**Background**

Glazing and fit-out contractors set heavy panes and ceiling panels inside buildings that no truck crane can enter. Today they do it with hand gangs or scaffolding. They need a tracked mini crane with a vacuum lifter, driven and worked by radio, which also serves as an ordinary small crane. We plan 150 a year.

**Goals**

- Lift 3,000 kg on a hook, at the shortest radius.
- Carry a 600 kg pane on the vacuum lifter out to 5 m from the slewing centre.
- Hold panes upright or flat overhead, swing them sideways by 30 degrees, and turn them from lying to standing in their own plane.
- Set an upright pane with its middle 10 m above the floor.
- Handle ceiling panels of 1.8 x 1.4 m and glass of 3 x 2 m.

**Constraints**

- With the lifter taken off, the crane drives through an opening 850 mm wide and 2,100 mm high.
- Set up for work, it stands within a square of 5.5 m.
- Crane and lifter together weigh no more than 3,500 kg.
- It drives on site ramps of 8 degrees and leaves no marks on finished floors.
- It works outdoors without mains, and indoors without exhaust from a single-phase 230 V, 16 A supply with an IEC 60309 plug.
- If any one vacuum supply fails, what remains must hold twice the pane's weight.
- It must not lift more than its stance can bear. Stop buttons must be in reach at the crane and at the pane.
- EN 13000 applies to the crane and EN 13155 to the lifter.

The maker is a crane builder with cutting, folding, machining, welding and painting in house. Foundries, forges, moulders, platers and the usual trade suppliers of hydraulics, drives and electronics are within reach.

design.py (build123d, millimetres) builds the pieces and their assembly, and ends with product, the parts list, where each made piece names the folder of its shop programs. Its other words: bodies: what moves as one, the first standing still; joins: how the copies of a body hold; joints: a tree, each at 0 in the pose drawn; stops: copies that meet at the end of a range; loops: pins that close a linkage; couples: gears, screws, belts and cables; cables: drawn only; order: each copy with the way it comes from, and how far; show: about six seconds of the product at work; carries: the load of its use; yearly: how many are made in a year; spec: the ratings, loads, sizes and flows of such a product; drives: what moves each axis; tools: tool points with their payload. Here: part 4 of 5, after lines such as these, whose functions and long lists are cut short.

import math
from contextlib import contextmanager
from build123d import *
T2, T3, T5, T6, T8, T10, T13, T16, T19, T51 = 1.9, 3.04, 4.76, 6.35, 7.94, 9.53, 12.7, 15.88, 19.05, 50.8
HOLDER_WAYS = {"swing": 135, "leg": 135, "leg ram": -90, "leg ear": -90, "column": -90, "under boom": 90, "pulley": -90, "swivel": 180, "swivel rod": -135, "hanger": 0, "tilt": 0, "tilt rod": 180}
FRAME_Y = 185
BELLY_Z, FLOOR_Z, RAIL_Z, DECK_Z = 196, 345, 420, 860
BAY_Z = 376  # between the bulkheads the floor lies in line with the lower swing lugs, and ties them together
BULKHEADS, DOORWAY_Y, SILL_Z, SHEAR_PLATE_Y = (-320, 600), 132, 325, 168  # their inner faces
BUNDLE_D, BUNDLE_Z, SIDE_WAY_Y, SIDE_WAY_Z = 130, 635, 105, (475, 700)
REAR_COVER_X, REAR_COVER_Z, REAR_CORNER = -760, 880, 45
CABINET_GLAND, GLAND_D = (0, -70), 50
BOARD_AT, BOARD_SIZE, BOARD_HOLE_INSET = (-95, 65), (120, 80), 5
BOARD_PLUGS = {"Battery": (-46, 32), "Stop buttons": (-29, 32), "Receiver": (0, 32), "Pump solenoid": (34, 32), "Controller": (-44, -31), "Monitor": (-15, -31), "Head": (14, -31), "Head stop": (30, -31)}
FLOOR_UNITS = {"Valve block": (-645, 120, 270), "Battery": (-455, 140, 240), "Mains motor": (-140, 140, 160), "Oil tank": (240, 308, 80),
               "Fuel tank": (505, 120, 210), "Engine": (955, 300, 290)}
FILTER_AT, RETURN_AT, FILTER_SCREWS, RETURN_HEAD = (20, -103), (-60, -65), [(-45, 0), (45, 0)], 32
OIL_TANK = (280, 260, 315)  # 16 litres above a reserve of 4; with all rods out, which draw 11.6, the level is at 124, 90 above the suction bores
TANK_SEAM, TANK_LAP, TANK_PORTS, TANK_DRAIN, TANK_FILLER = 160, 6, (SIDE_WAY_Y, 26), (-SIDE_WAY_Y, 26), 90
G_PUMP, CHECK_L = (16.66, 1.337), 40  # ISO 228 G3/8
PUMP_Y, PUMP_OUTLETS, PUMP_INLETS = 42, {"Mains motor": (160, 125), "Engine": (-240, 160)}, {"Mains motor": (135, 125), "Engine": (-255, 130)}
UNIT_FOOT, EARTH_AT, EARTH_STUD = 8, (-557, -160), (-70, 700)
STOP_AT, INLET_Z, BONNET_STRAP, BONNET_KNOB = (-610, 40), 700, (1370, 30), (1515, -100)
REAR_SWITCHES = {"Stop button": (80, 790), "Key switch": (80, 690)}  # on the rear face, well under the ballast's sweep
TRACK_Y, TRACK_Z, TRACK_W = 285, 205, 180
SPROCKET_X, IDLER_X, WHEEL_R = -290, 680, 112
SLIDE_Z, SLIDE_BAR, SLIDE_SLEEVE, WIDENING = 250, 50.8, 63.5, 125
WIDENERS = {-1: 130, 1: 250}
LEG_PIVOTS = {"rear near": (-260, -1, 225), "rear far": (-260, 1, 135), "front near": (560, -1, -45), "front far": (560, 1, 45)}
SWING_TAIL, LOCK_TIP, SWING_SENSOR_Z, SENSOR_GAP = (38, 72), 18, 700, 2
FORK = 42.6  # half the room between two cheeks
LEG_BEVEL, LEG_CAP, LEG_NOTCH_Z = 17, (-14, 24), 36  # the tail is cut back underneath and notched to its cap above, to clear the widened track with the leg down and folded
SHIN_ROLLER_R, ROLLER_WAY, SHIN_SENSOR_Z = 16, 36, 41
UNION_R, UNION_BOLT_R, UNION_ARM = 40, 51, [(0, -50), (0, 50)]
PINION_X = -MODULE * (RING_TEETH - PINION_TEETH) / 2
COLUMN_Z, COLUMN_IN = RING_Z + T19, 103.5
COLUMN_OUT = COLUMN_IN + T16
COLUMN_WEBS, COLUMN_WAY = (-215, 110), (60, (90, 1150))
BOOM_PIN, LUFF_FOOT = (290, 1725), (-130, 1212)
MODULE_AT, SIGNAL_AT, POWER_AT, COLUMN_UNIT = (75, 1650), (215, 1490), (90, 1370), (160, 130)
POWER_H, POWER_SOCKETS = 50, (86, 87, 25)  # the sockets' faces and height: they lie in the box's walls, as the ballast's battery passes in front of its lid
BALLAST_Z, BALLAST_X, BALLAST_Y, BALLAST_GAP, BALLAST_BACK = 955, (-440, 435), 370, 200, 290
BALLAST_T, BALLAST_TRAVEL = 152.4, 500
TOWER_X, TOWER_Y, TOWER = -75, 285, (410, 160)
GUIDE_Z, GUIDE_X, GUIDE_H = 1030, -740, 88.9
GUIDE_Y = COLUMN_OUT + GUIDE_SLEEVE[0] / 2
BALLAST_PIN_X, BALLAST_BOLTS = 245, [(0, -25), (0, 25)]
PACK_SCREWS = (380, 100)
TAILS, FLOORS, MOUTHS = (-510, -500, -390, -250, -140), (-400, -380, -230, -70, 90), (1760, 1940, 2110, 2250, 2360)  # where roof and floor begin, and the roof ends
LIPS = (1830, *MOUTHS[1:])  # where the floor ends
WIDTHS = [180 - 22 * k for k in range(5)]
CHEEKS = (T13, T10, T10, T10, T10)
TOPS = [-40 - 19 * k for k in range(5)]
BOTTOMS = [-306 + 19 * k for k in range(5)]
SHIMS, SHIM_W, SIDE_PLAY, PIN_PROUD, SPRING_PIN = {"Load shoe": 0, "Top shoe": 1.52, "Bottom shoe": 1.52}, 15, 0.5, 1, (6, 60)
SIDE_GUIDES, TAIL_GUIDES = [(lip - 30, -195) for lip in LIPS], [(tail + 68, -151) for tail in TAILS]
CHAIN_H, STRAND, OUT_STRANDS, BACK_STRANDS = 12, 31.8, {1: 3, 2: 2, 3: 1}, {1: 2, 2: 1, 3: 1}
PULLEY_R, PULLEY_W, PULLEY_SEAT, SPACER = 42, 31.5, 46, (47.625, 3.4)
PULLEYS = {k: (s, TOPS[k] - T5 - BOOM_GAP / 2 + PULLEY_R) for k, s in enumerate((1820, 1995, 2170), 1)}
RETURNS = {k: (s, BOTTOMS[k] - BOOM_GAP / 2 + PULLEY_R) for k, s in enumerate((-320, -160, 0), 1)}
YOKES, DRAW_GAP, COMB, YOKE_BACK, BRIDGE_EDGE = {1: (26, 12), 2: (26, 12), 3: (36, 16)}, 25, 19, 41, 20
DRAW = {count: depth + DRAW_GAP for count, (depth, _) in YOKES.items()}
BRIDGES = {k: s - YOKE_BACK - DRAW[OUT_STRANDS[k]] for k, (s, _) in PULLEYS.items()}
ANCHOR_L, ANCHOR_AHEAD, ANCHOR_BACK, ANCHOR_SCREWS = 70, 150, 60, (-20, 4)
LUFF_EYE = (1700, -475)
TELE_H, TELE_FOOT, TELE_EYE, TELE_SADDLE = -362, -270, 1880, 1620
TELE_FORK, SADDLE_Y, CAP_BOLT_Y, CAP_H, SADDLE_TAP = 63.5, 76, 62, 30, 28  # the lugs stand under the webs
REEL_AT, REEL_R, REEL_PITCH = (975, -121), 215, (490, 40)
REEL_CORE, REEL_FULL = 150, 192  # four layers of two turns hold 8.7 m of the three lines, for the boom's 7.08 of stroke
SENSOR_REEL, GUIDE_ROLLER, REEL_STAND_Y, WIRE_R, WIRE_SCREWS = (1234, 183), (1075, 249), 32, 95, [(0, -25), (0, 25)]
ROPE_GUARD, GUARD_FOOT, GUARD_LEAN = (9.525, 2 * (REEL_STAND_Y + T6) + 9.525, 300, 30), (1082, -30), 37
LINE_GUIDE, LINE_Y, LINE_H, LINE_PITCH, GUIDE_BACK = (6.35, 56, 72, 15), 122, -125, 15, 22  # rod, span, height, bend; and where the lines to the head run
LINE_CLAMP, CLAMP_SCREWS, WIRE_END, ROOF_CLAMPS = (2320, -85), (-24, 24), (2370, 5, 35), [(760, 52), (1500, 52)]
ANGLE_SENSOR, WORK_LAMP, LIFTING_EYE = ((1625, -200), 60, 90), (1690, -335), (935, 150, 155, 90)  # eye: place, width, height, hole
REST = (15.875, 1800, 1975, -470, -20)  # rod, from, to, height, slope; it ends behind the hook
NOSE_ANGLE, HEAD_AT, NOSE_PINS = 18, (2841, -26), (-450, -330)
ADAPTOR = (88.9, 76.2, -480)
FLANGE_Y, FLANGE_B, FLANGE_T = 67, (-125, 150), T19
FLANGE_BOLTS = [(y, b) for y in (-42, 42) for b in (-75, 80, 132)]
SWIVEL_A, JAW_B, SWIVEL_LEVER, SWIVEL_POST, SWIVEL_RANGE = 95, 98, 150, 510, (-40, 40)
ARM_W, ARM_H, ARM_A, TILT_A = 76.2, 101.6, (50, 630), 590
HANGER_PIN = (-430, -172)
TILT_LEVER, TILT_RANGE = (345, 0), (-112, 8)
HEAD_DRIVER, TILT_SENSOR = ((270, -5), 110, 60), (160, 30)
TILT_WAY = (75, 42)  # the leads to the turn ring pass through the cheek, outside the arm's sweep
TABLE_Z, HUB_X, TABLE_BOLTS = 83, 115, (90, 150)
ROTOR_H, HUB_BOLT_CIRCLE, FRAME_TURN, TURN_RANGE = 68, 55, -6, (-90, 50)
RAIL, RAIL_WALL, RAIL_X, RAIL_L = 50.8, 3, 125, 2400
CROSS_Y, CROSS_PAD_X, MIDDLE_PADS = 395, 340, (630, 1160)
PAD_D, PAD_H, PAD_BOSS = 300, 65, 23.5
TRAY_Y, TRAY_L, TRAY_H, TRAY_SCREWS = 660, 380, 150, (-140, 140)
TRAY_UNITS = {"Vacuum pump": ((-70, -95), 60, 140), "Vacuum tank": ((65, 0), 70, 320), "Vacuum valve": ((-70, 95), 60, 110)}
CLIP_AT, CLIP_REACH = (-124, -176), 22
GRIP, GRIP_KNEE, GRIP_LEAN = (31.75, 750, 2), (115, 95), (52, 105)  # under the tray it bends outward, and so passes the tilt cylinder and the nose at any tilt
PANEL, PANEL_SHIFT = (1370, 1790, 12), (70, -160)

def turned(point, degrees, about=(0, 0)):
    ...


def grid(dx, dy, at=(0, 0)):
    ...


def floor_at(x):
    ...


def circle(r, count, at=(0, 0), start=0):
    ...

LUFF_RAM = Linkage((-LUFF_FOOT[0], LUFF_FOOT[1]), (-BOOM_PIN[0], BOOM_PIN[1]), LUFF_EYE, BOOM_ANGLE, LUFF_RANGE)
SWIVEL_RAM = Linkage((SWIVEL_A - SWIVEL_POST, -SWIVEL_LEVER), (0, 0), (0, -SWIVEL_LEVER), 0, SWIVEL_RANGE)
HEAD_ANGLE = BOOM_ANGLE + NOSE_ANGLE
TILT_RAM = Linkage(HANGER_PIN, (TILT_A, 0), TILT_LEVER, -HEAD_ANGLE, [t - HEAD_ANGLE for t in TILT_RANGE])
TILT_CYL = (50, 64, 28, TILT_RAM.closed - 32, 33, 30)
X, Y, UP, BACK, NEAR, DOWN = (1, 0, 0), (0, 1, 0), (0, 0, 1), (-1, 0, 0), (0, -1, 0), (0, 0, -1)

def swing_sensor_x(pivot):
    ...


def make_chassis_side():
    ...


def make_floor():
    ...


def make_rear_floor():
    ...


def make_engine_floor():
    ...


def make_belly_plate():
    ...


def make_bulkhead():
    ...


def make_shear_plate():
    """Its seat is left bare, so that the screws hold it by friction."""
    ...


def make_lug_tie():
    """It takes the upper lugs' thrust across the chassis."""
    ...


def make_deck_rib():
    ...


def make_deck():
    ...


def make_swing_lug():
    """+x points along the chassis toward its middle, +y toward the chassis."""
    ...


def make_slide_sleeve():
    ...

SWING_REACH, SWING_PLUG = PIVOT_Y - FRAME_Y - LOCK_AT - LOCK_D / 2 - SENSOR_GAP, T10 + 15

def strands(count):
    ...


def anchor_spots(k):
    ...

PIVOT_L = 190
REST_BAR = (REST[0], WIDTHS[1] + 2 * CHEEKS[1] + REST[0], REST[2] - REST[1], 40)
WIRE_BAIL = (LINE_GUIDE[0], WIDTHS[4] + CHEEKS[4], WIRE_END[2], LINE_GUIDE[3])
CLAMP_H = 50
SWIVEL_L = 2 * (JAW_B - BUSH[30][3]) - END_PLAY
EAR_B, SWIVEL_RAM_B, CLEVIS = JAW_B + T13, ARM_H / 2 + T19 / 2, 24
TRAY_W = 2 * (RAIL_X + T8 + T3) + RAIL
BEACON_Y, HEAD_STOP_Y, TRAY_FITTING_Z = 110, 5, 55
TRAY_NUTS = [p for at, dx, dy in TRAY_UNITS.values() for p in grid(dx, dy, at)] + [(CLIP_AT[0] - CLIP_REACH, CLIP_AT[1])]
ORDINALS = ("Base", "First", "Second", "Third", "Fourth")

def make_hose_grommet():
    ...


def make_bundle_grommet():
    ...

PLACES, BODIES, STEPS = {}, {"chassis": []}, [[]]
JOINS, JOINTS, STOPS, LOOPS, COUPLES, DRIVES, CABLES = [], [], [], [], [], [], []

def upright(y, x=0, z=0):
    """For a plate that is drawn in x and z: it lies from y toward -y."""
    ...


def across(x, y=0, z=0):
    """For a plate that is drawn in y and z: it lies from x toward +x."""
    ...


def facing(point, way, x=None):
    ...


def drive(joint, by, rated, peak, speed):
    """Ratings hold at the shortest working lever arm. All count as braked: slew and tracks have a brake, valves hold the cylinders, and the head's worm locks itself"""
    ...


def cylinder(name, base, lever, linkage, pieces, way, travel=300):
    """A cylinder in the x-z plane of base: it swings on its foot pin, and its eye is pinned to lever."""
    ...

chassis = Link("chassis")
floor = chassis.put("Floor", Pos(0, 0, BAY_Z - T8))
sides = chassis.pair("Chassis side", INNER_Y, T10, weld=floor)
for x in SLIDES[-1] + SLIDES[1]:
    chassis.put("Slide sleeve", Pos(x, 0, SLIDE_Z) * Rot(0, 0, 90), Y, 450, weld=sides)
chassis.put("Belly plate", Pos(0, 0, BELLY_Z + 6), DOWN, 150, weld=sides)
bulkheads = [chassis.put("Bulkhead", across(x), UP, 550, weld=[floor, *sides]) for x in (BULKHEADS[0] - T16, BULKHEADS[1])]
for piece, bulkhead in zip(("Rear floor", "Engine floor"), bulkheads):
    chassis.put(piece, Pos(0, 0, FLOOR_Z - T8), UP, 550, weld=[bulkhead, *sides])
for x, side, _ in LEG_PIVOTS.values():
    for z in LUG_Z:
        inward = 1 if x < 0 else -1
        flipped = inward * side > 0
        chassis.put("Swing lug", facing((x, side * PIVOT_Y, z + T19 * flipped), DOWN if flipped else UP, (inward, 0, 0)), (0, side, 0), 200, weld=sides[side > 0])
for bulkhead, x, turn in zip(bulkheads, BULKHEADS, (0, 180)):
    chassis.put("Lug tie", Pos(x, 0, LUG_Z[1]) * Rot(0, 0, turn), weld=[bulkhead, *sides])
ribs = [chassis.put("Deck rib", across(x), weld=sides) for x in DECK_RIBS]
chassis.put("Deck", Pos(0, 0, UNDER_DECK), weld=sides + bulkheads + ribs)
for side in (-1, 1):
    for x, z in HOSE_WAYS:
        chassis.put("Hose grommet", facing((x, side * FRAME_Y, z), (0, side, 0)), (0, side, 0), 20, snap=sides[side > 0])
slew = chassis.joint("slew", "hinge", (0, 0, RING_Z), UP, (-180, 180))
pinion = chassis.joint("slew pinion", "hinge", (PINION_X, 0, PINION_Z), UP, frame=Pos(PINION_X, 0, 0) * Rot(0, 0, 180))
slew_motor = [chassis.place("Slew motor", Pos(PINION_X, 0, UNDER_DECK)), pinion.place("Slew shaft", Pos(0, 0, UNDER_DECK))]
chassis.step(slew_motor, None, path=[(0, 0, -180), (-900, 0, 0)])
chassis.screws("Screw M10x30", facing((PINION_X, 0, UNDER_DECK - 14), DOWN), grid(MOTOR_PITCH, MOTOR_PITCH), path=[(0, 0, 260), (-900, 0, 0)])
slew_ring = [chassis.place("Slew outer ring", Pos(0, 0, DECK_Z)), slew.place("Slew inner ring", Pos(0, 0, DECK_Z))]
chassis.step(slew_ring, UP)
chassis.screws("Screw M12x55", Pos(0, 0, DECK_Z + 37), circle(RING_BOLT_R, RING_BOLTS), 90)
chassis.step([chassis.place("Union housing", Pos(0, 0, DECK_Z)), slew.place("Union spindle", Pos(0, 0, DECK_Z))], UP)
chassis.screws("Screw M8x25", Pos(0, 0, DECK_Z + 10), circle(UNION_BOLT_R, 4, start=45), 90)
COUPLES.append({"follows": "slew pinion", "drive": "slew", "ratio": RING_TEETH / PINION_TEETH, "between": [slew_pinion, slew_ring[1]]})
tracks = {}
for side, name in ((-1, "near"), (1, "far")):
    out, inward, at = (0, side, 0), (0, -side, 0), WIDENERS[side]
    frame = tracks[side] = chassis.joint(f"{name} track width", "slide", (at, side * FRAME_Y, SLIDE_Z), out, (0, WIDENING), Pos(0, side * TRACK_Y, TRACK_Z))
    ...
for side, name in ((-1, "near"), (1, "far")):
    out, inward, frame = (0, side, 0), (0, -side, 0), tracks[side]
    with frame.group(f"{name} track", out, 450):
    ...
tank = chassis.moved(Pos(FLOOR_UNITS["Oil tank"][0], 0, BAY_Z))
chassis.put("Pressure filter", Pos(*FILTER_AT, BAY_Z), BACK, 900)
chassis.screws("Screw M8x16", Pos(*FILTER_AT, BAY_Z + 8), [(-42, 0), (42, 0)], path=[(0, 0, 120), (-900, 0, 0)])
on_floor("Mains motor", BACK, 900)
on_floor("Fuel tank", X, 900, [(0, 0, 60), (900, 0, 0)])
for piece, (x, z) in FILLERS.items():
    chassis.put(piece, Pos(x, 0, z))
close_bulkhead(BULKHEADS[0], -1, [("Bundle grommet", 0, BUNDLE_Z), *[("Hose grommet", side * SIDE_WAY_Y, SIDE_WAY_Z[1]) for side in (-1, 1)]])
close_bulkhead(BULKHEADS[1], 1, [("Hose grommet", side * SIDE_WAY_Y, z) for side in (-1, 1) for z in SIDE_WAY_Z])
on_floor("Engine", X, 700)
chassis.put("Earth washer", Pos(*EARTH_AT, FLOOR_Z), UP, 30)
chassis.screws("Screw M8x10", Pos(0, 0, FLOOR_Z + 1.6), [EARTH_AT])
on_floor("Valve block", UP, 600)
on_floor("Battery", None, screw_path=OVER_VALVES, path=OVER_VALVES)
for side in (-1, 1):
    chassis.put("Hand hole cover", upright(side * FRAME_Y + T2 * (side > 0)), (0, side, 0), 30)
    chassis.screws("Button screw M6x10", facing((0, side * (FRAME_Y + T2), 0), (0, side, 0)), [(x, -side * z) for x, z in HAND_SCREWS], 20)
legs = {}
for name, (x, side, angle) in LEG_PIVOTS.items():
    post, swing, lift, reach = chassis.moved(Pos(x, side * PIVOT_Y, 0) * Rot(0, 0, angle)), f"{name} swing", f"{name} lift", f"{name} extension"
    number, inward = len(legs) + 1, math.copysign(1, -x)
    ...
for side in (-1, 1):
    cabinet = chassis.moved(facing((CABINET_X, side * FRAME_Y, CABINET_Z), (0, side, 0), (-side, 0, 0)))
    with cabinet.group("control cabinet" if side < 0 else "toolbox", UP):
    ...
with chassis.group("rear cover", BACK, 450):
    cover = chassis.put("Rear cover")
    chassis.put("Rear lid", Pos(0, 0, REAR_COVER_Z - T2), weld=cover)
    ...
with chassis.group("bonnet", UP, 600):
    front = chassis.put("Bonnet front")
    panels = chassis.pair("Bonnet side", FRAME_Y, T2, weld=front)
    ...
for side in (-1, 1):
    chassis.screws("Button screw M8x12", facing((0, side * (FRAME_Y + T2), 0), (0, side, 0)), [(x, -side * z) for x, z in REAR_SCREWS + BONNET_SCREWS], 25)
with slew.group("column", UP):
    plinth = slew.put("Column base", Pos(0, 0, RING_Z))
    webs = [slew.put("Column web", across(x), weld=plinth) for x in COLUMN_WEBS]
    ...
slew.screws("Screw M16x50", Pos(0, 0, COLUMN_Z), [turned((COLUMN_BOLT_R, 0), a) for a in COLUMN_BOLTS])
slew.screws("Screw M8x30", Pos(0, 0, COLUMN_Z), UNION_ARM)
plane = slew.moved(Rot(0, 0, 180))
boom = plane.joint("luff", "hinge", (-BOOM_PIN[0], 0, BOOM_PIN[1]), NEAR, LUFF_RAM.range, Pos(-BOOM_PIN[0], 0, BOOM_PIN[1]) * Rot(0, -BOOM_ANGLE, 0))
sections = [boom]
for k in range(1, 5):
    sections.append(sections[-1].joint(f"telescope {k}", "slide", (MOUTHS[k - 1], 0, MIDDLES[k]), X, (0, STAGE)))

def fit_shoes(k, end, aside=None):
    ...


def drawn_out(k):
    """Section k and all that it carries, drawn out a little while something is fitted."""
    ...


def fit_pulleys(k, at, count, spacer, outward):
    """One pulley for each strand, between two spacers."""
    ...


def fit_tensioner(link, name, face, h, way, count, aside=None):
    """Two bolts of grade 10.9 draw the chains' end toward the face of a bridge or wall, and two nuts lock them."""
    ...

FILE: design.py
def weld_section(k):
    link, y = sections[k], WIDTHS[k] / 2
    lower = link.put(f"{ORDINALS[k]} lower half")
    if k > 1:
        link.put(f"{ORDINALS[k]} tail wall", across(FLOORS[k]), UP, 150, weld=lower)
    guides = [link.moved(facing((TAIL_GUIDES[k][0], side * (WIDTHS[k - 1] / 2 - T5 - SIDE_PLAY), TAIL_GUIDES[k][1]), (0, -side, 0))) for side in (-1, 1)] if k else []
    inside = (WIDTHS[0] - WIDTHS[1]) / 2 - SIDE_PLAY  # from a guide screw's tip to the far face of its web
    with link.group(f"roof {k}", UP):
        upper = link.put(f"{ORDINALS[k]} upper half", weld=lower)
        for guide in guides:
            guide.put("Guide boss", Pos(0, 0, inside), travel=20, weld=upper)
    halves = [lower, upper]
    for lane in strands(OUT_STRANDS.get(k - 1, 0)):
        link.put("Chain anchor", Pos(TAILS[k] + ANCHOR_AHEAD, lane, TOPS[k]), UP, 50, weld=upper)
    cheeks = link.pair({0: "Base mouth cheek", 4: "Nose cheek"}.get(k, f"{ORDINALS[k]} cheek"), y, CHEEKS[k], weld=halves)
    if k + 1 in PULLEYS:
        bridge = link.put(f"{ORDINALS[k]} bridge", across(BRIDGES[k + 1] - T19), UP, 150, weld=[upper, *cheeks])
        link.put("Line guide", facing((BRIDGES[k + 1] - T19 / 2, -LINE_GUIDE[1] / 2, PULLEYS[k + 1][1] + PULLEY_R + BRIDGE_EDGE), UP, Y), UP, 50, weld=bridge)
    if k < 4:
        link.put("Line guide", facing((MOUTHS[k] - GUIDE_BACK, y + CHEEKS[k], LINE_H - LINE_GUIDE[1] / 2), Y, UP), Y, 50, weld=cheeks[1])
    if k == 0:
        link.put("Pivot sleeve", upright(0), Y, 220, weld=link.pair("Pivot plate", y, T8, weld=halves))
        link.pair("Tele lug", TELE_FORK, T13, DOWN, 100, weld=lower)
        link.put("Tele saddle", across(TELE_SADDLE, 0, TELE_H), DOWN, 150, weld=lower)
        link.put("Lifting eye", upright(T19 / 2, LIFTING_EYE[0], TOPS[0] + T13), weld=link.put("Eye pad", Pos(LIFTING_EYE[0], 0, TOPS[0]), weld=upper))
        stands = link.pair("Reel stand", REEL_STAND_Y, T6, UP, 100, weld=upper)
        link.moved(Pos(GUARD_FOOT[0], 0, GUARD_FOOT[1]) * Rot(0, -GUARD_LEAN, 0)).put("Rope guard", facing((0, -ROPE_GUARD[1] / 2, 0), UP, Y), weld=stands)
        for way in (-1, 1):
            link.put("Reel pad", upright(y + T13, REEL_AT[0] + way * REEL_PITCH[0] / 2, REEL_AT[1]), Y, 50, weld=upper)
        link.bushes(50, "Pivot sleeve-1", (0, 0, 0), Y, PIVOT_L)
        return
    if k == 1:
        rest = link.moved(Pos(REST[1], 0, REST[3]) * Rot(0, -REST[4], 0))
        rest.put("Boom rest", across(0, -REST_BAR[1] / 2), X, 400, weld=cheeks)
    if k == 4:
        link.put("Wire bail", facing((WIRE_END[0], -WIRE_BAIL[1] / 2, WIRE_END[1]), UP, Y), UP, 50, weld=cheeks)
    if k in RETURNS:
        fit_pulleys(k, RETURNS[k], BACK_STRANDS[k], f"{ORDINALS[k]} tail spacer", False)
    if k > 1:
        fit_tensioner(link, f"return tensioner {k - 1}", FLOORS[k], RETURNS[k - 1][1] + PULLEY_R, -1, BACK_STRANDS[k - 1])
    fit_shoes(k, "tail")
    for guide in guides:  # with the boom run in, a spanner reaches them through its open tail
        guide.put("Guide screw", way=DOWN, travel=50)
        guide.put("Guide nut", Pos(0, 0, inside + T10), path=[(0, 0, 23), (-200, 0, 0)])


def nest(k):
    """Section k with all that slides in it."""
    weld_section(k)
    if k == 4:
        return
    link = sections[k]
    with link.group(f"section {k + 1}", None, path=[(LIPS[k] - TAILS[k + 1] + 50, 0, 0)]):
        nest(k + 1)
    aside = drawn_out(k + 1)
    if k + 1 in RETURNS:
        for y in strands(BACK_STRANDS[k + 1]):
            link.put("Return anchor", Pos(LIPS[k] - ANCHOR_BACK, y, BOTTOMS[k] + T5) * Rot(0, 0, 180), path=[(ANCHOR_BACK + ANCHOR_L / 2 + 5, 0, 0), (0, 0, -200)])
            STEPS[-1][-1]["aside"] = aside
        link.screws("Button screw M10x16", facing((0, 0, BOTTOMS[k]), DOWN), anchor_spots(k), 30)
    fit_shoes(k, "mouth", aside)
    for side in (-1, 1):
        guide = link.moved(facing((SIDE_GUIDES[k][0], side * (WIDTHS[k + 1] / 2 + SIDE_PLAY), SIDE_GUIDES[k][1]), (0, side, 0)))
        guide.put("Guide screw", travel=50)
        guide.put("Guide nut", Pos(0, 0, (WIDTHS[k] - WIDTHS[k + 1]) / 2 - SIDE_PLAY + CHEEKS[k]), travel=30)


luff_tube, _, by = cylinder("luff", plane, boom, LUFF_RAM, ("Luff barrel", "Luff rod"), UP, 700)
plane.cross_pin("Luff foot pin", LUFF_RAM.foot, "column")
with boom.group("boom", UP, 600):
    nest(0)
    for k, (s, h) in PULLEYS.items():
        fit_pulleys(k, (s, h), OUT_STRANDS[k], f"{ORDINALS[k]} spacer", True)
        fit_tensioner(sections[k - 1], f"chain tensioner {k}", BRIDGES[k], h + PULLEY_R, 1, OUT_STRANDS[k], drawn_out(k))
        COUPLES.append({"follows": f"telescope {k + 1}", "drive": f"telescope {k}", "ratio": 1, "cable": True})  # by the leaf chains, out and back, which also turn the pulleys
    tele = [boom.place("Tele barrel", Pos(TELE_FOOT, 0, TELE_H)), sections[1].place("Tele rod", Pos(TELE_EYE, 0, TELE_H))]
    boom.step(tele, DOWN)
    boom.cross_pin("Tele foot pin", (TELE_FOOT, TELE_H), "under boom")
    sections[1].cross_pin("Tele eye pin", (TELE_EYE, TELE_H), "under boom")
    boom.put("Saddle cap", across(TELE_SADDLE, 0, TELE_H), DOWN, 150)
    boom.screws("Screw M10x50", facing((TELE_SADDLE + T19 / 2, 0, TELE_H - CAP_H), DOWN), [(0, -CAP_BOLT_Y), (0, CAP_BOLT_Y)])
    drive("telescope 1", tele, 113000, 142000, 47)  # at 200 and 250 bar; it pulls in with 64 and 80 kN
    wire_reel = boom.joint("length reel", "hinge", (SENSOR_REEL[0], 0, SENSOR_REEL[1]), Y)  # wire and spring turn this and the hose reel as the boom runs out
    boom.step([boom.place("Length sensor", upright(0, *SENSOR_REEL)), wire_reel.place("Length reel", upright(0, *SENSOR_REEL))], UP, 250)
    for side in (-1, 1):
        boom.screws("Button screw M6x16", facing((SENSOR_REEL[0], side * (REEL_STAND_Y + T6), SENSOR_REEL[1]), (0, side, 0)), WIRE_SCREWS, 30)
    boom.joint("guide roller", "hinge", (GUIDE_ROLLER[0], 0, GUIDE_ROLLER[1]), Y).put("Guide roller", upright(0, *GUIDE_ROLLER), UP, 250)  # for the rope of a winch, which is not fitted
    boom.cross_pin("Stand pin", GUIDE_ROLLER)
    cheek_y = WIDTHS[0] / 2 + CHEEKS[0]
    sensor = boom.unit("Angle sensor", facing((ANGLE_SENSOR[0][0], cheek_y, ANGLE_SENSOR[0][1]), Y), ANGLE_SENSOR[1:])
    work_lamp = boom.moved(facing((WORK_LAMP[0], cheek_y, WORK_LAMP[1]), Y))
    work_lamp.put("Work lamp")
    work_lamp.put("Lamp nut", facing((0, 0, -T13), DOWN), path=[(0, 0, -15), (0, 250, 0)])
    for s, y in ROOF_CLAMPS:
        boom.put("Cable clamp", Pos(s, y, TOPS[0]) * Rot(0, 0, 90), travel=50)
        boom.screws("Screw M5x10", Pos(s, y, TOPS[0] + 5), [(0, -CLIP_REACH)], 20)
    nose_clamp = sections[4].moved(facing((LINE_CLAMP[0], WIDTHS[4] / 2 + CHEEKS[4], LINE_CLAMP[1]), Y))
    nose_clamp.put("Line clamp")
    nose_clamp.screws("Button screw M8x12", Pos(0, 0, 6), [(x, 0) for x in CLAMP_SCREWS])
    reel_seat = facing((REEL_AT[0], cheek_y, REEL_AT[1]), Y)
    reel = boom.joint("hose reel", "hinge", (REEL_AT[0], 160, REEL_AT[1]), Y)
    boom.step([boom.place("Reel axle", reel_seat), reel.place("Reel drum", reel_seat)], Y)
    boom.screws("Screw M8x20", reel_seat * Pos(0, 0, 8), grid(*REEL_PITCH))
plane.cross_pin("Boom pin", (-BOOM_PIN[0], BOOM_PIN[1]), "column")
boom.cross_pin("Luff eye pin", LUFF_EYE, "under boom")
# The controller takes its limit from the legs' sensors, 1.25 under tipping: 60 kN m with shins and ballast out (600 kg to about 6 m), 45 at the middle hole, 35 with a shin in,
# and no lifting unless all four legs are pinned at 45 degrees and bear on the ground.
# In hook mode it also keeps the boom out far enough for the load to hang clear of the boom rest: 300 a stage at 60 degrees.
# Legs and tracks move only in the travel pose, which it reads from the slew encoder and the length, angle, pressure and ballast sensors: the boom slewed over the engine
# within 5 degrees, run in, under 40 degrees and with less than 30 kg on the pads, and the ballast in. On its tracks it then tips at 13 degrees forward, and at 12 sideways with them narrow.
# Until the legs bear again, slew, luff, telescope and ballast are locked in that pose
drive("luff", by, 86000, 93000, 3)
module, power_box = (slew.unit(piece, facing((x, -COLUMN_OUT, z), NEAR), COLUMN_UNIT) for piece, (x, z) in (("Boom module", MODULE_AT), ("Head power box", POWER_AT)))
signal = shelf.moved(Pos(0, -38, T6))
signal.step([signal.place("Signal base"), *[signal.place(f"{colour} lamp", Pos(0, 0, 45 + k * 205 / 3)) for k, colour in enumerate(("Green", "Amber", "Red"))]], UP)
signal.put("Lamp nut", facing((0, 0, -T6), DOWN), DOWN, 40)

# Ballast, with the manipulator's battery on its near tower
ballast = slew.joint("ballast", "slide", (0, 0, GUIDE_Z), X, (0, BALLAST_TRAVEL))
pusher = [slew.place("Ballast barrel", Pos(COLUMN_WEBS[1] + T13, 0, GUIDE_Z)), ballast.place("Ballast rod", Pos(BALLAST_PIN_X, 0, GUIDE_Z))]
slew.step(pusher, X, 750)
slew.screws("Screw M8x20", across(COLUMN_WEBS[1] + T13 + 10, 0, GUIDE_Z), [(-40, 0), (40, 0)], path=[(0, 0, 40), (0, 90, 0), (0, 0, 300)])
with ballast.group("ballast", X, 1100):
    slab = ballast.put("Ballast plate", Pos(0, 0, BALLAST_Z))
    ballast.put("Ballast lug", Pos(BALLAST_PIN_X, 0, GUIDE_Z - 15 - T19), BACK, 800, weld=slab)
    for side in (1, -1):
        ballast.put("Ballast guide", Pos(0, side * GUIDE_Y, GUIDE_Z), UP, weld=slab)
        tower = ballast.put("Tower plate", Pos(TOWER_X, side * TOWER_Y, BALLAST_Z + BALLAST_T), weld=slab)
    pack = ballast.moved(Pos(TOWER_X, -TOWER_Y, BALLAST_Z + 2 * BALLAST_T + T19))
    pack.put("Pack seat", Pos(0, 0, -T19), weld=tower)
ballast.screws("Screw M12x45", Pos(BALLAST_PIN_X, 0, GUIDE_Z + 15), BALLAST_BOLTS, path=[(0, 0, 140), (300, 0, 0)])
pack.put("Head battery", way=NEAR)
pack.screws("Screw M8x20", Pos(0, 0, 6), grid(*PACK_SCREWS))
drive("ballast", pusher, 15000, 19000, 50)

# Manipulator
root = sections[4].moved(Pos(HEAD_AT[0], 0, HEAD_AT[1]) * Rot(0, -NOSE_ANGLE, 0))
with root.group("adaptor", X, 300):
    tube = root.put("Adaptor tube")
    plate = root.put("Adaptor flange", across(-FLANGE_T), X, weld=tube)
    root.put("Adaptor gusset", upright(T10 / 2, -FLANGE_T, ADAPTOR[1] / 2), UP, weld=[tube, plate])
    root.put("Adaptor gusset", Rot(180, 0, 0) * upright(T10 / 2, -FLANGE_T, ADAPTOR[1] / 2), DOWN, weld=[tube, plate])
for a in NOSE_PINS:
    root.cross_pin("Nose pin", (a, 0))
with root.group("root block", X):
    plate = root.put("Root plate", across(0))
    root.pair("Root side", FLANGE_Y - T6, T6, weld=[plate, *[root.put("Jaw", Pos(0, 0, b), X, weld=plate) for b in (-EAR_B, JAW_B)]])
for side in (-1, 1):
    root.screws("Screw M12x35", facing((-FLANGE_T, 0, 0), BACK), [(y, -b) for y, b in FLANGE_BOLTS if y * side > 0], path=[(0, 0, 42), (side * 300, 0, 0)])
arm = root.joint("head swivel", "hinge", (SWIVEL_A, 0, 0), UP, SWIVEL_RANGE)
with arm.group("head arm", X):
    tube = arm.put("Arm tube")
    seats = arm.put("Swivel sleeve", Pos(SWIVEL_A, 0, 0), UP, 200, weld=tube), arm.put("Pin sleeve", upright(0, TILT_A), Y, 100, weld=tube)
    arm.pair("Hanger", ARM_W / 2, T10, weld=tube)
    arm.put("Actuator post", Pos(SWIVEL_POST, 0, ARM_H / 2), weld=tube)
    arm.bushes(30, seats[0], (SWIVEL_A, 0, 0), UP, SWIVEL_L)
    arm.bushes(30, seats[1], (TILT_A, 0, 0), Y, ARM_W)
root.pin("Swivel pin", (SWIVEL_A, 0, EAR_B), UP, (*turned((1, 0), HOLDER_WAYS["swivel"]), 0))
deck_plane = arm.moved(Plane((SWIVEL_A, 0, SWIVEL_RAM_B), BACK, NEAR).location)
swivel_tube, _, by = cylinder("head swivel", deck_plane, root, SWIVEL_RAM, ("Swivel actuator", "Swivel rod"), DOWN, 150)
arm.pin("Post pin", (SWIVEL_POST, SWIVEL_LEVER, SWIVEL_RAM_B + CLEVIS), UP)
root.pin("Swivel pin", (SWIVEL_A, SWIVEL_LEVER, EAR_B), UP, (*turned((1, 0), HOLDER_WAYS["swivel rod"]), 0))
drive("head swivel", by, 3700, 4100, 1.5)
tilt = arm.joint("head tilt", "hinge", (TILT_A, 0, 0), NEAR, TILT_RANGE, Pos(TILT_A, 0, 0) * Rot(0, HEAD_ANGLE, 0))
table = tilt.moved(Pos(HUB_X, 0, TABLE_Z + T13))
rotor = table.joint("head rotation", "hinge", (0, 0, ROTOR_H), UP, TURN_RANGE, Pos(0, 0, ROTOR_H) * Rot(0, 0, FRAME_TURN))
with tilt.group("tilt link", UP, 200):
    cheeks = tilt.pair("Tilt cheek", FORK, T10, DOWN, weld=tilt.put("Tilt table", Pos(0, 0, TABLE_Z)))
    tilt.put("Hose grommet", upright(-FORK - T10, *TILT_WAY), NEAR, 20, snap=cheeks[0])
    table.step(turner := [table.place("Turn housing"), rotor.place("Turn ring", Pos(0, 0, -ROTOR_H))], UP)
    table.screws("Screw M10x30", facing((0, 0, -T13), DOWN), grid(*TABLE_BOLTS))
tilt.cross_pin("Fork pin", (0, 0), "tilt", -1)
tilt_tube, _, by = cylinder("head tilt", arm, tilt, TILT_RAM, ("Tilt actuator", "Tilt rod"), DOWN, 150)
arm.cross_pin("Ear pin", HANGER_PIN, "hanger")
tilt.cross_pin("Fork pin", TILT_LEVER, "tilt rod")
drive("head tilt", by, 2900, 3250, 1.5)  # with its port reliefs at 170 bar
driver = arm.unit("Head driver", upright(-ARM_W / 2 - T10, *HEAD_DRIVER[0]), HEAD_DRIVER[1:], "Screw M5x12")
tilt_sensor = tilt.unit("Angle sensor", upright(-FORK - T10, *TILT_SENSOR) * Rot(0, 0, 90), ANGLE_SENSOR[1:], "Screw M5x12")
drive("head rotation", turner, 600, 900, 6)
frame, PAD_Z, trays, pad_spots = rotor.moved(Pos(0, 0, T10 + RAIL / 2)), RAIL / 2, [], []
with rotor.group("suction frame", UP, 600):
    hub = rotor.put("Hub plate")
    rails = [frame.put("Frame rail", Pos(side * RAIL_X, 0, 0) * Rot(0, 0, 90), weld=hub) for side in (-1, 1)]
    for way in (-1, 1):
        for y in MIDDLE_PADS:
            frame.put("Frame rung", Pos(0, way * y, 0), weld=rails)
            pad_spots.append((0, way * y))
        rung = frame.put("Frame rung", Pos(0, way * CROSS_Y, 0), weld=rails)
        for side, rail in zip((-1, 1), rails):
            frame.put("Tray strip", facing((side * (RAIL_X + RAIL / 2), way * TRAY_Y, 0), (side, 0, 0)), (side, 0, 0), 50, weld=rail)
            frame.put("Cross arm", Pos(0, way * CROSS_Y, 0) * Rot(0, 0, 90 - 90 * side), weld=rail)
            pad_spots.append((side * CROSS_PAD_X, way * CROSS_Y))
    grip = frame.moved(Pos(0, CROSS_Y, -RAIL / 2) * Rot(0, 0, GRIP_LEAN[1]) * Rot(180, 0, 0))
    handle = grip.put("Guide handle", weld=rung)
    grip.moved(Pos(0, 0, GRIP_KNEE[0]) * Rot(0, GRIP_LEAN[0], 0)).put("Handle plug", Pos(0, 0, GRIP[1]), UP, 40, press=handle)
    suction = [frame.place("Suction pad", Pos(*p, PAD_Z) * Rot(0, 0, 180 * (p[1] > 0))) for p in pad_spots]
    frame.step(suction, UP, 120)
    frame.screws("Pad nut", facing((0, 0, -RAIL / 2), DOWN), [(x, -y) for x, y in pad_spots], 40)
    for way in (1, -1):  # one vacuum circuit at each end
        tray = frame.moved(Pos(0, way * TRAY_Y, 15 - TRAY_H) * Rot(0, 0, 90 - 90 * way))
        with tray.group(f"vacuum unit {len(trays) + 1}", None, path=[(0, 0, -35), (0, 800, 0)]):
            pan = tray.put("Vacuum tray")
            tray.step([tray.place("Clinch nut M5", facing((*p, 0), DOWN), press=pan) for p in TRAY_NUTS[:None if way > 0 else -1]], DOWN, 20)
            if way > 0:
                tray.switch("Stop button", facing((-TRAY_W / 2, HEAD_STOP_Y, TRAY_FITTING_Z), BACK), T3)
            for piece, (at, dx, dy) in TRAY_UNITS.items():
                tray.put(piece, Pos(*at, T3))
                tray.screws("Screw M5x10", Pos(*at, T3 + 5), grid(dx, dy), 20)
            if way > 0:
                tray.put("Cable clamp", Pos(*CLIP_AT, T3))
                tray.screws("Screw M5x10", Pos(0, 0, T3 + 5), TRAY_NUTS[-1:], 20)
                lamp = tray.moved(facing((-TRAY_W / 2, BEACON_Y, TRAY_FITTING_Z), BACK))
                lamp.put("Beacon", travel=50)
                lamp.put("Lamp nut", facing((0, 0, -T3), DOWN), path=[(0, 0, -15), (150, 0, 0)])
        for side in (-1, 1):
            tray.screws("Button screw M6x10", facing((side * TRAY_W / 2, 0, TRAY_H - 15), (side, 0, 0)), [(y, 0) for y in TRAY_SCREWS], 25)
        trays.append(tray)
rotor.screws("Screw M10x25", Pos(0, 0, T10), circle(HUB_BOLT_CIRCLE, 6))
frame.put("Panel", Pos(*PANEL_SHIFT, PAD_Z + PAD_H), rests=[pad for pad, (x, y) in zip(suction, pad_spots) if abs(y) < MIDDLE_PADS[1]])  # vacuum holds it


# ---- Chains, hoses and cables
def cable(d, finish, *runs):
    """Each run is a link and points in its frame; at each point the cable heads from the one before to the next."""
    stops = [(link.body, Vector(link.point(p))) for link, *points in runs for p in points]
    for k in range(len(stops) - 1, 0, -1):  # long runs are clipped straight
        (body, a), (other, b) = stops[k - 1:k + 1]
        if body == other and (b - a).length > 280:
            stops[k:k] = [(body, a + (b - a).normalized() * 70), (body, b - (b - a).normalized() * 70)]
    spans = [(b - a) / (b - a).length ** 0.5 for (_, a), (_, b) in zip(stops, stops[1:])]
    ways = [(u.normalized() * v.length + v.normalized() * u.length).normalized() for u, v in zip(spans[:1] + spans, spans + spans[-1:])]
    CABLES.append({"d": d, "finish": finish, "through": [[body, [round(c, 2) for c in p], [round(c, 4) for c in way]] for (body, p), way in zip(stops, ways)]})


def wrap(centre, r, start, end):
    return [(s, 0, h) for k in range(5) for s, h in [turned((r, 0), start + (end - start) * k / 4, centre)]]


def shifted(points, x=0, y=0, z=0):
    return [(a + x, b + y, c + z) for a, b, c in points]


HOSE, LOOM = "black rubber", "black plastic"
for k, (s, h) in PULLEYS.items():  # each strand of leaf chain is drawn by its height
    for y in strands(OUT_STRANDS[k]):
        turn = shifted([*wrap((s, h), PULLEY_R, 90, -90), (s - 30, 0, h - PULLEY_R)], y=y)
        cable(CHAIN_H, "blackened steel", (sections[k - 1], (s - YOKE_BACK + COMB - 2, y, h + PULLEY_R)), (sections[k], *turn), (sections[k + 1], (TAILS[k + 1] + ANCHOR_AHEAD + ANCHOR_L / 2 - 2, y, h - PULLEY_R)))
for k, (s, h) in RETURNS.items():
    for y in strands(BACK_STRANDS[k]):
        turn = shifted([(s + 30, 0, h - PULLEY_R), *wrap((s, h), PULLEY_R, 270, 90)], y=y)
        cable(CHAIN_H, "blackened steel", (sections[k - 1], (LIPS[k - 1] - ANCHOR_BACK - ANCHOR_L / 2 + 2, y, h - PULLEY_R)), (sections[k], *turn), (sections[k + 1], (FLOORS[k + 1] - DRAW[BACK_STRANDS[k]] - COMB + 2, y, h + PULLEY_R)))


LANE = 13
LANES = [(y, BUNDLE_Z + z) for i in range(-6, 7) for j in range(-4, 5) for y, z in [(LANE * (i + j / 2), LANE * j * math.sqrt(0.75))] if math.hypot(y, z) < BUNDLE_D / 2 - LANE + 0.5]


def bundled(y, z):
    """Through the large grommet in the rear shear plate, in the free lane that is nearest."""
    LANES.remove(lane := min(LANES, key=lambda p: math.dist(p, (0.45 * y, BUNDLE_Z + 0.6 * (z - BUNDLE_Z)))))
    return (BULKHEADS[0] - 55, *lane), (BULKHEADS[0] - 5, *lane)


def side_way(front, side, high, y=0, z=0):
    """Through a small grommet in a shear plate, heading forward."""
    x = BULKHEADS[1] + T16 + T10 / 2 if front else BULKHEADS[0] - T16 - T10 / 2
    return [(x + run, side * SIDE_WAY_Y + y, SIDE_WAY_Z[high] + z) for run in (-25, 25)]


def from_valve(y, z):
    """From the valve block, over the battery and through the rear bulkhead."""
    return (-612, y, 475), (-607, y, 525), (-540, 0.9 * y, z), *bundled(y, z)


def at_pump(piece, port, y):
    x, (along, z) = FLOOR_UNITS[piece][0], port[piece]
    return x + along, y, floor_at(x) + z


SUCTION_Z = BAY_Z + TANK_PORTS[1]
MAINS_OUT, ENGINE_OUT = (at_pump(piece, PUMP_OUTLETS, -PUMP_Y - CHECK_L) for piece in PUMP_OUTLETS)
MAINS_IN, ENGINE_IN = (at_pump(piece, PUMP_INLETS, SIDE_WAY_Y) for piece in PUMP_INLETS)
cable(25, HOSE, (chassis, (59, SIDE_WAY_Y, SUCTION_Z), (40, SIDE_WAY_Y, SUCTION_Z + 4), (12, SIDE_WAY_Y, SUCTION_Z + 26), (-3, SIDE_WAY_Y, SUCTION_Z + 56), *shifted([MAINS_IN], z=-25)))  # suction, mains pump
cable(25, HOSE, (chassis, (421, SIDE_WAY_Y, SUCTION_Z), (450, SIDE_WAY_Y, SUCTION_Z + 7), (545, SIDE_WAY_Y, 464), *side_way(1, 1, 0), *shifted([ENGINE_IN], -25)))  # suction, engine pump
cable(12, HOSE, (chassis, MAINS_OUT, (20, -98, 497), (20, -116, 474), (20, -118, BAY_Z + 70)))  # from each pump's check valve to the pressure filter
cable(12, HOSE, (chassis, ENGINE_OUT, (711, -100, 503), (685, -117, 491), *side_way(1, -1, 0, -4, 4)[::-1], (470, -122, 450), (405, -148, 432), (100, -150, 426), (62, -138, 426), (42, -120, 426)))
cable(12, HOSE, (chassis, *from_valve(-20, 590), (-240, -60, 590), (-170, -105, 520), (-70, -105, 435), (-8, -103, 426)))
RETURN_PORT = (FLOOR_UNITS["Oil tank"][0] + RETURN_AT[0] - 30, RETURN_AT[1], BAY_Z + OIL_TANK[2] + T10 + 22)
cable(16, HOSE, (chassis, *from_valve(60, 660), (-190, 62, 650), (-20, 62, 655), (55, 25, 690), (100, -48, 720), RETURN_PORT))  # return
cable(6, HOSE, (chassis, (520, -90, 400), (535, -108, 412), (565, -104, 455), *side_way(1, -1, 0, 5, -7), (700, -130, 430), (795, -128, 398), (825, -95, 400)))  # fuel


def to_bracket(name, t, z):
    """Out through a grommet, and past the swing pin."""
    x, side, _ = LEG_PIVOTS[name]
    gate, past = x + math.copysign(20, -x) + t, math.copysign(33.5, -side * x)
    return (chassis, (gate, side * 160, z), (gate, side * 200, z)), (legs[name][0], (-55, past, z + 5), (0, past, z + 15), (50, past * 0.9, z + 40))


UNION_LOW, UNION_HIGH = DECK_Z - 50, COLUMN_Z + 25
for twin in (-1, 1):  # both lines of each cylinder and motor
    t = 5.5 * twin
    for name, (x, side, _) in LEG_PIVOTS.items():
        bracket, _, tube = legs[name]
        inside = (*from_valve(side * 110 + t, 600), (-262 + t, side * 85, 590)) if x < 0 else (*from_valve(side * 100 + t, 640), (-200, side * 135, 645 + t), (80, side * 150, 642 + t), (380, side * 154, 640 + t), (440, side * 157, 600 + t), (x - 75, side * 157, 562 + t))
        way_out = to_bracket(name, t if x < 0 else 0, 556 if x < 0 else 560 + t)
        cable(10, HOSE, (chassis, *inside), *way_out[:1] * (x < 0), *[(chassis, (x - 35, side * 162, 560 + t), (x - 20, side * 200, 560 + t))] * (x > 0), way_out[1],
              (bracket, (120, t, 680), (125, t, 745), (160, t, 862), (235, t, 895)), (tube, (74, t, 60)))
    for side in (-1, 1):
        down = *from_valve(side * 75 + t, 570), (-272 + t, side * 72, 580), (-260 + t, side * 115, 500), (-262 + t, side * 122, BAY_Z), (-260 + t, side * 122, 345)
        cable(10, HOSE, (chassis, *down, (-245 + t, side * 122, 305)), (tracks[side], *[(x - t, side * (y - TRACK_Y), z) for x, y, z in ((SPROCKET_X + 50, 40, 60), (SPROCKET_X + 8, 60, 43), (SPROCKET_X, 110, 43), (SPROCKET_X, TRACK_Y - 96, 43))]))
        cable(8, HOSE, (chassis, *from_valve(side * 50 + t, 560), (-280 + t, side * 58, 578), (-268 + t, side * 100, 500), (-264 + t, side * 107, BAY_Z), (-250, side * 105 + t, 330), (-200, side * 95 + t, 312), (60, 60 * twin, 310), (WIDENERS[side] - 35, 80 * twin, 308), (WIDENERS[side], 80 * twin, SLIDE_Z + 25)))
    cable(10, HOSE, (chassis, *from_valve(t, 655), (-240, 2 * t, 660), (PINION_X - 65, 2 * t, 660)))  # slew motor
    for k in range(4):  # into the rotary union
        cable(10, HOSE, (chassis, *from_valve(twin * (60 + 12 * k), 695), (-220, twin * (55 + 12 * k), 690), (-110, twin * (75 + 12 * k), 700), (-30, twin * (100 + 4 * k), UNION_LOW - 70 + 12 * k), (0, twin * 70, UNION_LOW - 55 + 18 * k), (0, twin * UNION_R, UNION_LOW - 54 + 18 * k)))
    luff_out, tele_out, reel_out, ballast_out = ([(*turned((r, 0), twin * a), UNION_HIGH + z) for r, z in ((35, 0), (62, 8), (78, 45))] for a in (140, 108, 76, 44))
    cable(10, HOSE, (slew, *luff_out, (-50, twin * 55 - 10, 1100), (-40, -62 + 2 * t, 1240), (-100, -70 + t, 1310)), (luff_tube, (120, 74 + 1.4 * t, 18)))
    cable(10, HOSE, (slew, *tele_out, (30, twin * 62, 1130), (130, twin * 15 - 50, 1175), (290, t - 65, 1170)), (boom, (-350, 70 + t, -490), (-250, 82, -440 + 1.5 * t), (-100, 72, -385 + 2 * t), (TELE_FOOT + 250, 66, TELE_H - 6 + 2 * t)))
    cable(10, HOSE, (slew, *reel_out, (50, twin * 8 - 40, 1120), (88 + t, -85, 1143), (90 + t, -125, 1145), (150, -140 + t, 1200), (250, -138 + t, 1300), (385, -140 + t, 1440), (425, -138 + t, 1620), (380, -138 + t, 1800), (260, -135 + t, 1850), (120, -135 + t, 1865)),
          (boom, (380, 125 + t, -20), (560, 122, -90 + t), (660, 120, REEL_AT[1] + 2 * t), (REEL_AT[0] - REEL_PITCH[0] / 2 - 14, 107, REEL_AT[1] + 2 * t)))
    cable(8, HOSE, (slew, *ballast_out[:2], (70, twin * 58, GUIDE_Z - 25), (60 + 20 * twin, twin * 25, GUIDE_Z)))


def from_cabinet(start, lane):
    """From a socket in the cabinet, through its back into the chassis."""
    x, y = CABINET_GLAND[0] + lane[0], CABINET_GLAND[1] + lane[1]
    return controls, start, (start[0], start[1], start[2] + 35), ((start[0] + 2 * x) / 3, (start[1] + 2 * y) / 3, 118), (x, y, 50), (x, y, 5), (x, y, -20)


CONTROLLER, RECEIVER = (105, 45, 64), (-110, -95, 59)
PLUGS = {name: (BOARD_AT[0] + x, BOARD_AT[1] - y, 22) for name, (x, y) in BOARD_PLUGS.items()}
KEY, REAR_STOP = ((REAR_COVER_X + 45, *REAR_SWITCHES[piece]) for piece in ("Key switch", "Stop button"))
PLUS, MINUS = (-510, -75, 540), (-510, 75, 540)

cable(6, "red plastic", (chassis, PLUS, (-520, -60, 600), (-600, 40, 670), (-680, 72, 688), KEY))  # 12 V


def to_rear(y, z):
    """From the cabinet's back along the near side, and out through the rear shear plate."""
    return (20, -135 + y, 610 + z), (-120, -130 + y, 675 + z), (-250, -110 + y, 698 + z), *side_way(0, -1, 1, y, z)[::-1]


cable(6, "red plastic", from_cabinet(PLUGS["Battery"], (-12, 10)), (chassis, *to_rear(9, 7), (-470, -60, 735), (-590, 60, 725), (-680, 84, 696), KEY))
cable(6, LOOM, from_cabinet(shifted([PLUGS["Battery"]], 5)[0], (-12, -2)), (chassis, *to_rear(11, -1), (-440, -60, 725), (-490, 55, 700), (-508, 75, 600), MINUS))
for (x, y, z), finish in ((PLUS, "red plastic"), (MINUS, LOOM)):  # starter and alternator
    t = y / 13
    cable(10, finish, (chassis, (x, y, z), (-500, y, 600), (-450, 70 + y / 2, 690), *side_way(0, 1, 1, t), (-150, 135 + t, 722), (430, 125 + t, 718), *side_way(1, 1, 1, t), (705, 50 + t, 690), (750, -110 + t, 640), (805, -130 + 2 * t, 570)))
cable(7, LOOM, from_cabinet(PLUGS["Stop buttons"], (0, 14)), (chassis, *to_rear(1, 11), (-540, 10, 755), (-605, 38, 795), (*STOP_AT, REAR_COVER_Z - 45)))  # stop loop, four cores
cable(7, LOOM, (chassis, (*STOP_AT, REAR_COVER_Z - 45), (-620, 48, 800), (-670, 75, 788), REAR_STOP))
cable(14, LOOM, from_cabinet(CONTROLLER, (10, 4)), (chassis, *to_rear(-6, -2), (-560, -130, 690), (-635, -140, 630), (-645, -140, 560)))  # valve coils
cable(6, LOOM, from_cabinet(PLUGS["Pump solenoid"], (0, -10)), (chassis, *to_rear(5, -10), (-480, -40, 740), (-580, 110, 700), (-640, 138, 620), (-645, 140, 560)))
cable(8, LOOM, from_cabinet(shifted([CONTROLLER], 15)[0], (9, -7)), (chassis, (125, -155, 600), (200, -155, 680), (420, -135, 712), *side_way(1, -1, 1), (740, -58, 725), (805, -40, 730)))  # engine
UNION_PLUG = (20, -115, 640), (15, -40, 680), (0, -5, 715), (0, 0, DECK_Z - 125)
cable(8, LOOM, from_cabinet(shifted([CONTROLLER], -15)[0], (-2, 0)), (chassis, *UNION_PLUG))  # CAN, 12 V and the slew encoder
cable(7, LOOM, from_cabinet(PLUGS["Head"], (5, -7)), (chassis, *shifted(UNION_PLUG, 14)))  # contactor coils
cable(7, LOOM, from_cabinet(PLUGS["Head stop"], (-5, -14)), (chassis, *shifted(UNION_PLUG, 6, 12)))  # the stop loop to the head and back, four cores
cable(6, "red plastic", (chassis, PLUS, (-490, -65, 600), *bundled(-90, 690), (-160, -70, 675), (-50, -55, 680), (-16, -8, 712), (-14, 0, DECK_Z - 125)))  # charger
cable(6, LOOM, (chassis, MINUS, (-490, 65, 600), *bundled(90, 690), (-160, 70, 675), (-50, 58, 680), (-14, 18, 712), (-10, 10, DECK_Z - 125)))  # and its return
for start, end in ((RECEIVER, CONTROLLER), (PLUGS["Receiver"], RECEIVER), (PLUGS["Controller"], CONTROLLER), (PLUGS["Monitor"], CONTROLLER)):
    cable(6, LOOM, (controls, start, (*start[:2], start[2] + 30), (*[(a + b) / 2 for a, b in zip(start[:2], end)], 125), (*end[:2], end[2] + 30), end))
cable(10, LOOM, (chassis, (REAR_COVER_X + 52, 0, INLET_Z), (-640, 0, INLET_Z), *bundled(-10, 620), (-240, -12, 608), (-180, -5, 592)))  # 230 V, three cores
cable(8, LOOM, (chassis, (REAR_COVER_X + 52, 10, INLET_Z), (-660, 15, 710), (-600, 40, 765)), (charger, (-20, 0, 110), (-15, 0, 79)))
for x, pole, finish in ((5, PLUS, "red plastic"), (15, MINUS, LOOM)):  # on mains, the charger carries the 12 V rail
    cable(6, finish, (charger, (x, 0, 79), (x + 3, -8, 105)), (chassis, (-525, 20 + pole[1] / 2, 730), (pole[0] - 8, pole[1], 600), pole))
EARTH, INLET_BACK = "#7fb23a plastic", (REAR_COVER_X + 52, -10, INLET_Z)
cable(4, EARTH, (chassis, INLET_BACK, (-685, -35, INLET_Z), (-715, EARTH_STUD[0], INLET_Z), (REAR_COVER_X + 11, *EARTH_STUD)))
cable(4, EARTH, (chassis, INLET_BACK, (-670, -50, 690), (-590, -160, 660), (*EARTH_AT, 560), (*EARTH_AT, FLOOR_Z + 8)))
cable(6, LOOM, from_cabinet(shifted([CONTROLLER], 8)[0], (-10, -12)), (chassis, (40, -110, 590), (-40, -50, 595), (-80, -25, 592)))  # mains contactor
for name, (x, side, _) in LEG_PIVOTS.items():  # the legs' sensors
    bracket, leg, tube = legs[name]
    inward = math.copysign(1, -x)
    inside = [(40, -110, 620), (-60, side * 120, 612), (x + 70, side * 135, 585)] if x < 0 else [(75, -145, 620), (72, side * 140, 700), (130, side * 152, 705), (400, side * 156, 690), (x - 70, side * 160, 600)]
    lead = from_cabinet(shifted([CONTROLLER], 0, 6 * side)[0], (4 * side, 6 * inward)), (chassis, *inside)
    way_out = to_bracket(name, 0, 571)
    cable(5, LOOM, *lead, *way_out, (bracket, (113, 0, 690), (115, 0, 750), (155, 0, 876), (240, 0, 908)), (tube, (74, 15, 66)))
    cable(5, LOOM, (tube, (74, -15, 66)), (bracket, (265, -24, 875), (205, -24, 825), (200, -20, 480), (218, -10, 425)),
          (leg, *shifted([(-19, 0, 32), (-17, 0, 9)], LEG_CAP[0], z=SHIN_SENSOR_Z)))
    at = swing_sensor_x(x)
    cable(5, LOOM, lead[0], (chassis, *inside[:-1], (at + inward * 45, side * 128, 690), (at + inward * 8, side * 135, SWING_SENSOR_Z), (at, side * (FRAME_Y - SWING_PLUG), SWING_SENSOR_Z)))


def socket(unit, x, height):
    """Out of a unit's socket, and away from it."""
    return unit, (x, 0, height + 14), (x, 0, height + 32)


def from_union(t):
    """From the slip ring, out through the column's grommet."""
    return slew, (t, -30, DECK_Z + 125), (t + 5, -50, 1020), (60 + t, -62, 1130), (88 + t, -90, 1158), (90 + t, -130, 1160), (85 + t, -158, 1205)


def wall_socket(way, t=0):
    """Out of a socket in the power box's wall, and along the column's cheek."""
    x, y, z = POWER_SOCKETS
    return [(way[0] * (x + run) + t, way[1] * (y + run), z) for run in (0, 35)]


cable(8, LOOM, from_union(-9), (slew, (55, -176, 1295), (42, -176, 1400), (44, -180, 1520), (50, -200, 1600)), (module, (-15, -8, 72), (-15, 0, 54)))  # CAN and 12 V
for t in (0, 8, 16):  # contactor coils; charger; stop loop
    cable(7, LOOM, from_union(t), (power_box, *wall_socket((0, -1), t - 8)[::-1]))
cable(6, LOOM, socket(module, 15, 40), (slew, (112, -207, 1618), (148, -180, 1535), (166, -162, 1458), (191, -158, 1432), (214, -157, 1454), (SIGNAL_AT[0], -COLUMN_OUT - 38, SIGNAL_AT[1] - 20)))
cable(5, LOOM, socket(module, 5, 40), (slew, (60, -203, 1590), (32, -180, 1520), (28, -175, 1400), (42, -174, 1295), (70, -155, 1190), (80, -120, 1152), (78, -80, 1145), (70, -10, 1085), (70, 0, GUIDE_Z + 24)))  # ballast sensor
cable(6, LOOM, socket(module, -5, 40), (slew, (58, -226, 1626), (5, -200, 1545), (-30, -165, 1420), (-42, -160, 1295), (-100, -160, 1228)),
      (luff_tube, (120, 160, -30), (168, 130, -6), (175, 88, 0)))  # pressure sensor: the lead passes the foot pin's axis, so that luffing does not pull on it
ON_ROOF = [(s + ds, y, TOPS[0] + 50) for s, y in ROOF_CLAMPS for ds in (-30, 30)]
OVER_CHEEK = (115, -200, 1720), (165, -175, 1805), (240, -130, 1825)  # a loop toward the boom's pin, with length for the whole luff
cable(6, LOOM, socket(module, 0, 40), (slew, *OVER_CHEEK), (boom, (150, 95, 75), (420, 60, 15), *shifted(ON_ROOF[:2], z=3.5), (1120, 58, 20), (1215, 62, 110), (SENSOR_REEL[0], 58, SENSOR_REEL[1] - 12), (SENSOR_REEL[0], REEL_STAND_Y, SENSOR_REEL[1])))
cable(6, LOOM, socket(module, 10, 40), (slew, *shifted(OVER_CHEEK, 8, -4, 6)), (boom, (150, 87, 81), (420, 66, 5), *shifted(ON_ROOF[:2], z=-3.5), *ON_ROOF[2:], (1575, 110, -10), (1600, 165, -130)), (sensor, (-5, -10, 64), (0, 0, 44)))
cable(5, LOOM, (sensor, (10, 0, 44), (15, 30, 60), (25, 75, 40)), (work_lamp, (-25, -62, 22), (-20, -42, 15)))
cable(4, "stainless steel", (boom, (SENSOR_REEL[0], 0, SENSOR_REEL[1] - WIRE_R - 2)), (sections[4], (WIRE_END[0], 0, sum(WIRE_END[1:]))))  # measuring wire
cable(12, "#d9662b plastic", (pack, (-20, -86, 215), (-10, -120, 185), (50, -125, 150), (110, -118, 200), (125, -95, 275)), (slew, (150, -300, 1570), (115, -195, 1555)),
      (power_box, *wall_socket((0, 1))[::-1]))  # 24 V: it lies loose over the battery's lid, and its loop pays out as the ballast runs back
cable(12, LOOM, (power_box, *wall_socket((1, 0))), (slew, (300, -160, 1378), (370, -160, 1430), (412, -156, 1620), (365, -156, 1790), (260, -153, 1838), (120, -152, 1852)),
      (boom, (380, 142, 0), (600, 135, -60), (690, 130, -110), (REEL_AT[0] - REEL_PITCH[0] / 2, 111, REEL_AT[1])))


def to_head(lane):
    """From the reel through the guide at each mouth to the clamp on the nose, which takes the reel's pull."""
    h, (s, top) = LINE_H + lane * LINE_PITCH, turned((REEL_FULL + 3, 0), 75, REEL_AT)
    return [(boom, (s, 168 + lane * LINE_PITCH, top), (1600, 135, h + 35)), *[(sections[k], (MOUTHS[k] - GUIDE_BACK, LINE_Y, h)) for k in range(4)],
            (nose_clamp, *[(x, -lane * LINE_PITCH, CLAMP_H) for x in (-30, -15, 15, 30)]), (root, (-250, 95, 15 + lane * LINE_PITCH), (0, 95, 20 + lane * LINE_PITCH), (90, 98, lane * LINE_PITCH))]


for lane in (-1, 1):
    cable(10, HOSE, *to_head(lane), (arm, (200, 90, lane * LINE_PITCH - 25), (255 + 6 * lane, 72 + 6 * lane, -130)), (tilt_tube, (TILT_CYL[3] - 50 + 12 * lane, 64, -30), (TILT_CYL[3] - 75 + 15 * lane, 18, -46)))
cable(12, LOOM, *to_head(0), (arm, (230, 85, -5), (330, 76, 12), (385, 42, 62), (398, -42, 64), (382, -115, 28)), (driver, (50, 0, 88), (15, 0, 54)))  # over the arm, away from the tilt cheeks
cable(8, LOOM, socket(driver, -15, 40), (arm, (230, -105, 80), (230, -20, 135)), (swivel_tube, (260, -70, -110), (215, -50, -30)))
ROUND_TILT = (arm, (400, -125, 10), (540, -100, 0)), (tilt, (10, -105, 10))
cable(8, LOOM, socket(driver, 0, 40), *ROUND_TILT, (table, (-190, -130, -40), (-225, 0, -30), (-225, 180, 0), (-190, 220, 5)))
cable(5, LOOM, socket(driver, 8, 40), *ROUND_TILT, (tilt_sensor, (0, 40, 68), (0, 0, 44)))
HEAD_SOCKET = (*TRAY_UNITS["Vacuum valve"][0], T3 + 69)


def to_tray(way, t, lift=0):
    """From the head driver through the cheek's grommet and the middle of the turn ring, where the leads twist, to a tray's clamp."""
    x, z = TILT_WAY
    through_cheek = (x - 22, -92, z - 10), (x - 2, -58, z), (x + 4, -36, z + 2), (HUB_X - 14, -8, z + 18), (HUB_X, 0, TABLE_Z + T13)
    return [socket(driver, -7 - 2 * lift, 40), *ROUND_TILT, (tilt, *shifted(through_cheek, t)),
            (frame, (t, 0, -30), (-t, way * 35, 15), *shifted([(-way * 60, way * 320, 36), (-way * 75, way * 415, 37), (-way * 84, way * 448, -5), (-way * 105, way * 440, -55)], 2 * lift)),
            (trays[way < 0], *[(CLIP_AT[0], CLIP_AT[1] + run, T3 + 50 + lift) for run in (-12, 12)])]


for tray, way in zip(trays, (1, -1)):
    cable(8, "#8d9094 plastic", *to_tray(way, 8 * way, -2.5), (tray, (-128, -70, 75), (-118, 10, 92), (-85, 65, 102), HEAD_SOCKET))
cable(5, "yellow plastic", *to_tray(1, 0, 4), (trays[0], (-118, -110, 80), (-114, -45, 84), (-98, -18, 82), (-82, -2, 68), (-95, HEAD_STOP_Y, 56), (45 - TRAY_W / 2, HEAD_STOP_Y, TRAY_FITTING_Z)))  # the stop loop ends at the head's button
cable(4, LOOM, (trays[0], HEAD_SOCKET, (-85, 100, 88), (-120, 108, 70), (16 - TRAY_W / 2, BEACON_Y, TRAY_FITTING_Z)))
for tray, finish, way in zip(trays, ("#2a4fa8 plastic", "#b01820 plastic"), (1, -1)):  # each circuit serves one diagonal of the cross arms' pads, and two of the middle ones
    cable(5, LOOM, (tray, HEAD_SOCKET, (-70, 60, 98), (-70, 0, 100), (-70, -35, 80)))
    cable(8, finish, (tray, (-70, -55, T3 + 95), (-50, -70, 122), (10, -85, 122), (40, -85, 98)))
    cable(8, finish, (tray, (25, 100, 85), (-10, 100, 75), (-48, 95, 45)))
    for x, y in ((CROSS_PAD_X, CROSS_Y), (-CROSS_PAD_X, -CROSS_Y), (0, MIDDLE_PADS[1]), (0, -MIDDLE_PADS[0])):
        own, y = y > 0, way * (y - math.copysign(80, y))
        start, end = (tray, (-70, 32, 30), (-50, 5, 35), (-8, -30, 45), (-8, -120, 55)), ((x, y, -5), (x, y, PAD_Z + 12))
        if own and x:
            run = start, (tray, (-6, -185, 45), (way * 25, -235, 20)), (frame, (x * 0.6, y + way * 115, -130), (x * 0.95, y, -70), *end)
        elif own:
            run = (tray, (-70, 158, 30), (-60, 210, 30)), (frame, (0, y - way * 110, -90), (0, y - way * 20, -50), *end)
        else:
            lane = way * 65 if not x else -35
            over = (lane, way * 480, 5), (lane, way * 420, 37)
            tail = ((lane, way * 100, 37), (x * 0.45, -way * 100, 37), (x * 0.7, y + way * 70, -20), (x * 0.9, y + way * 15, -45)) if x else ((lane, -way * 420, 37), (lane, y + way * 50, 34), (lane * 0.8, y, -5), (lane * 0.3, y, -20))
            run = start, (frame, *over, *tail, *end)
        cable(8, finish, *run)


def copies(piece, shape):
    return [place * shape for place in PLACES[piece]]


if __name__ == "__main__":
    assembly = Compound(children=[
        *copies("Floor", make_floor()),  # Floor
        *copies("Rear floor", make_rear_floor()),  # Rear floor
        *copies("Engine floor", make_engine_floor()),  # Engine floor
        *copies("Chassis side", make_chassis_side()),  # Chassis side
        *copies("Slide sleeve", make_slide_sleeve()),  # Slide sleeve
        *copies("Belly plate", make_belly_plate()),  # Belly plate
        *copies("Bulkhead", make_bulkhead()),  # Bulkhead
        *copies("Shear plate", make_shear_plate()),  # Shear plate
        *copies("Bundle grommet", make_bundle_grommet()),  # Bundle grommet
        *copies("Swing lug", make_swing_lug()),  # Swing lug
        *copies("Lug tie", make_lug_tie()),  # Lug tie
        *copies("Deck rib", make_deck_rib()),  # Deck rib
        *copies("Deck", make_deck()),  # Deck
        *copies("Hose grommet", make_hose_grommet()),  # Hose grommet
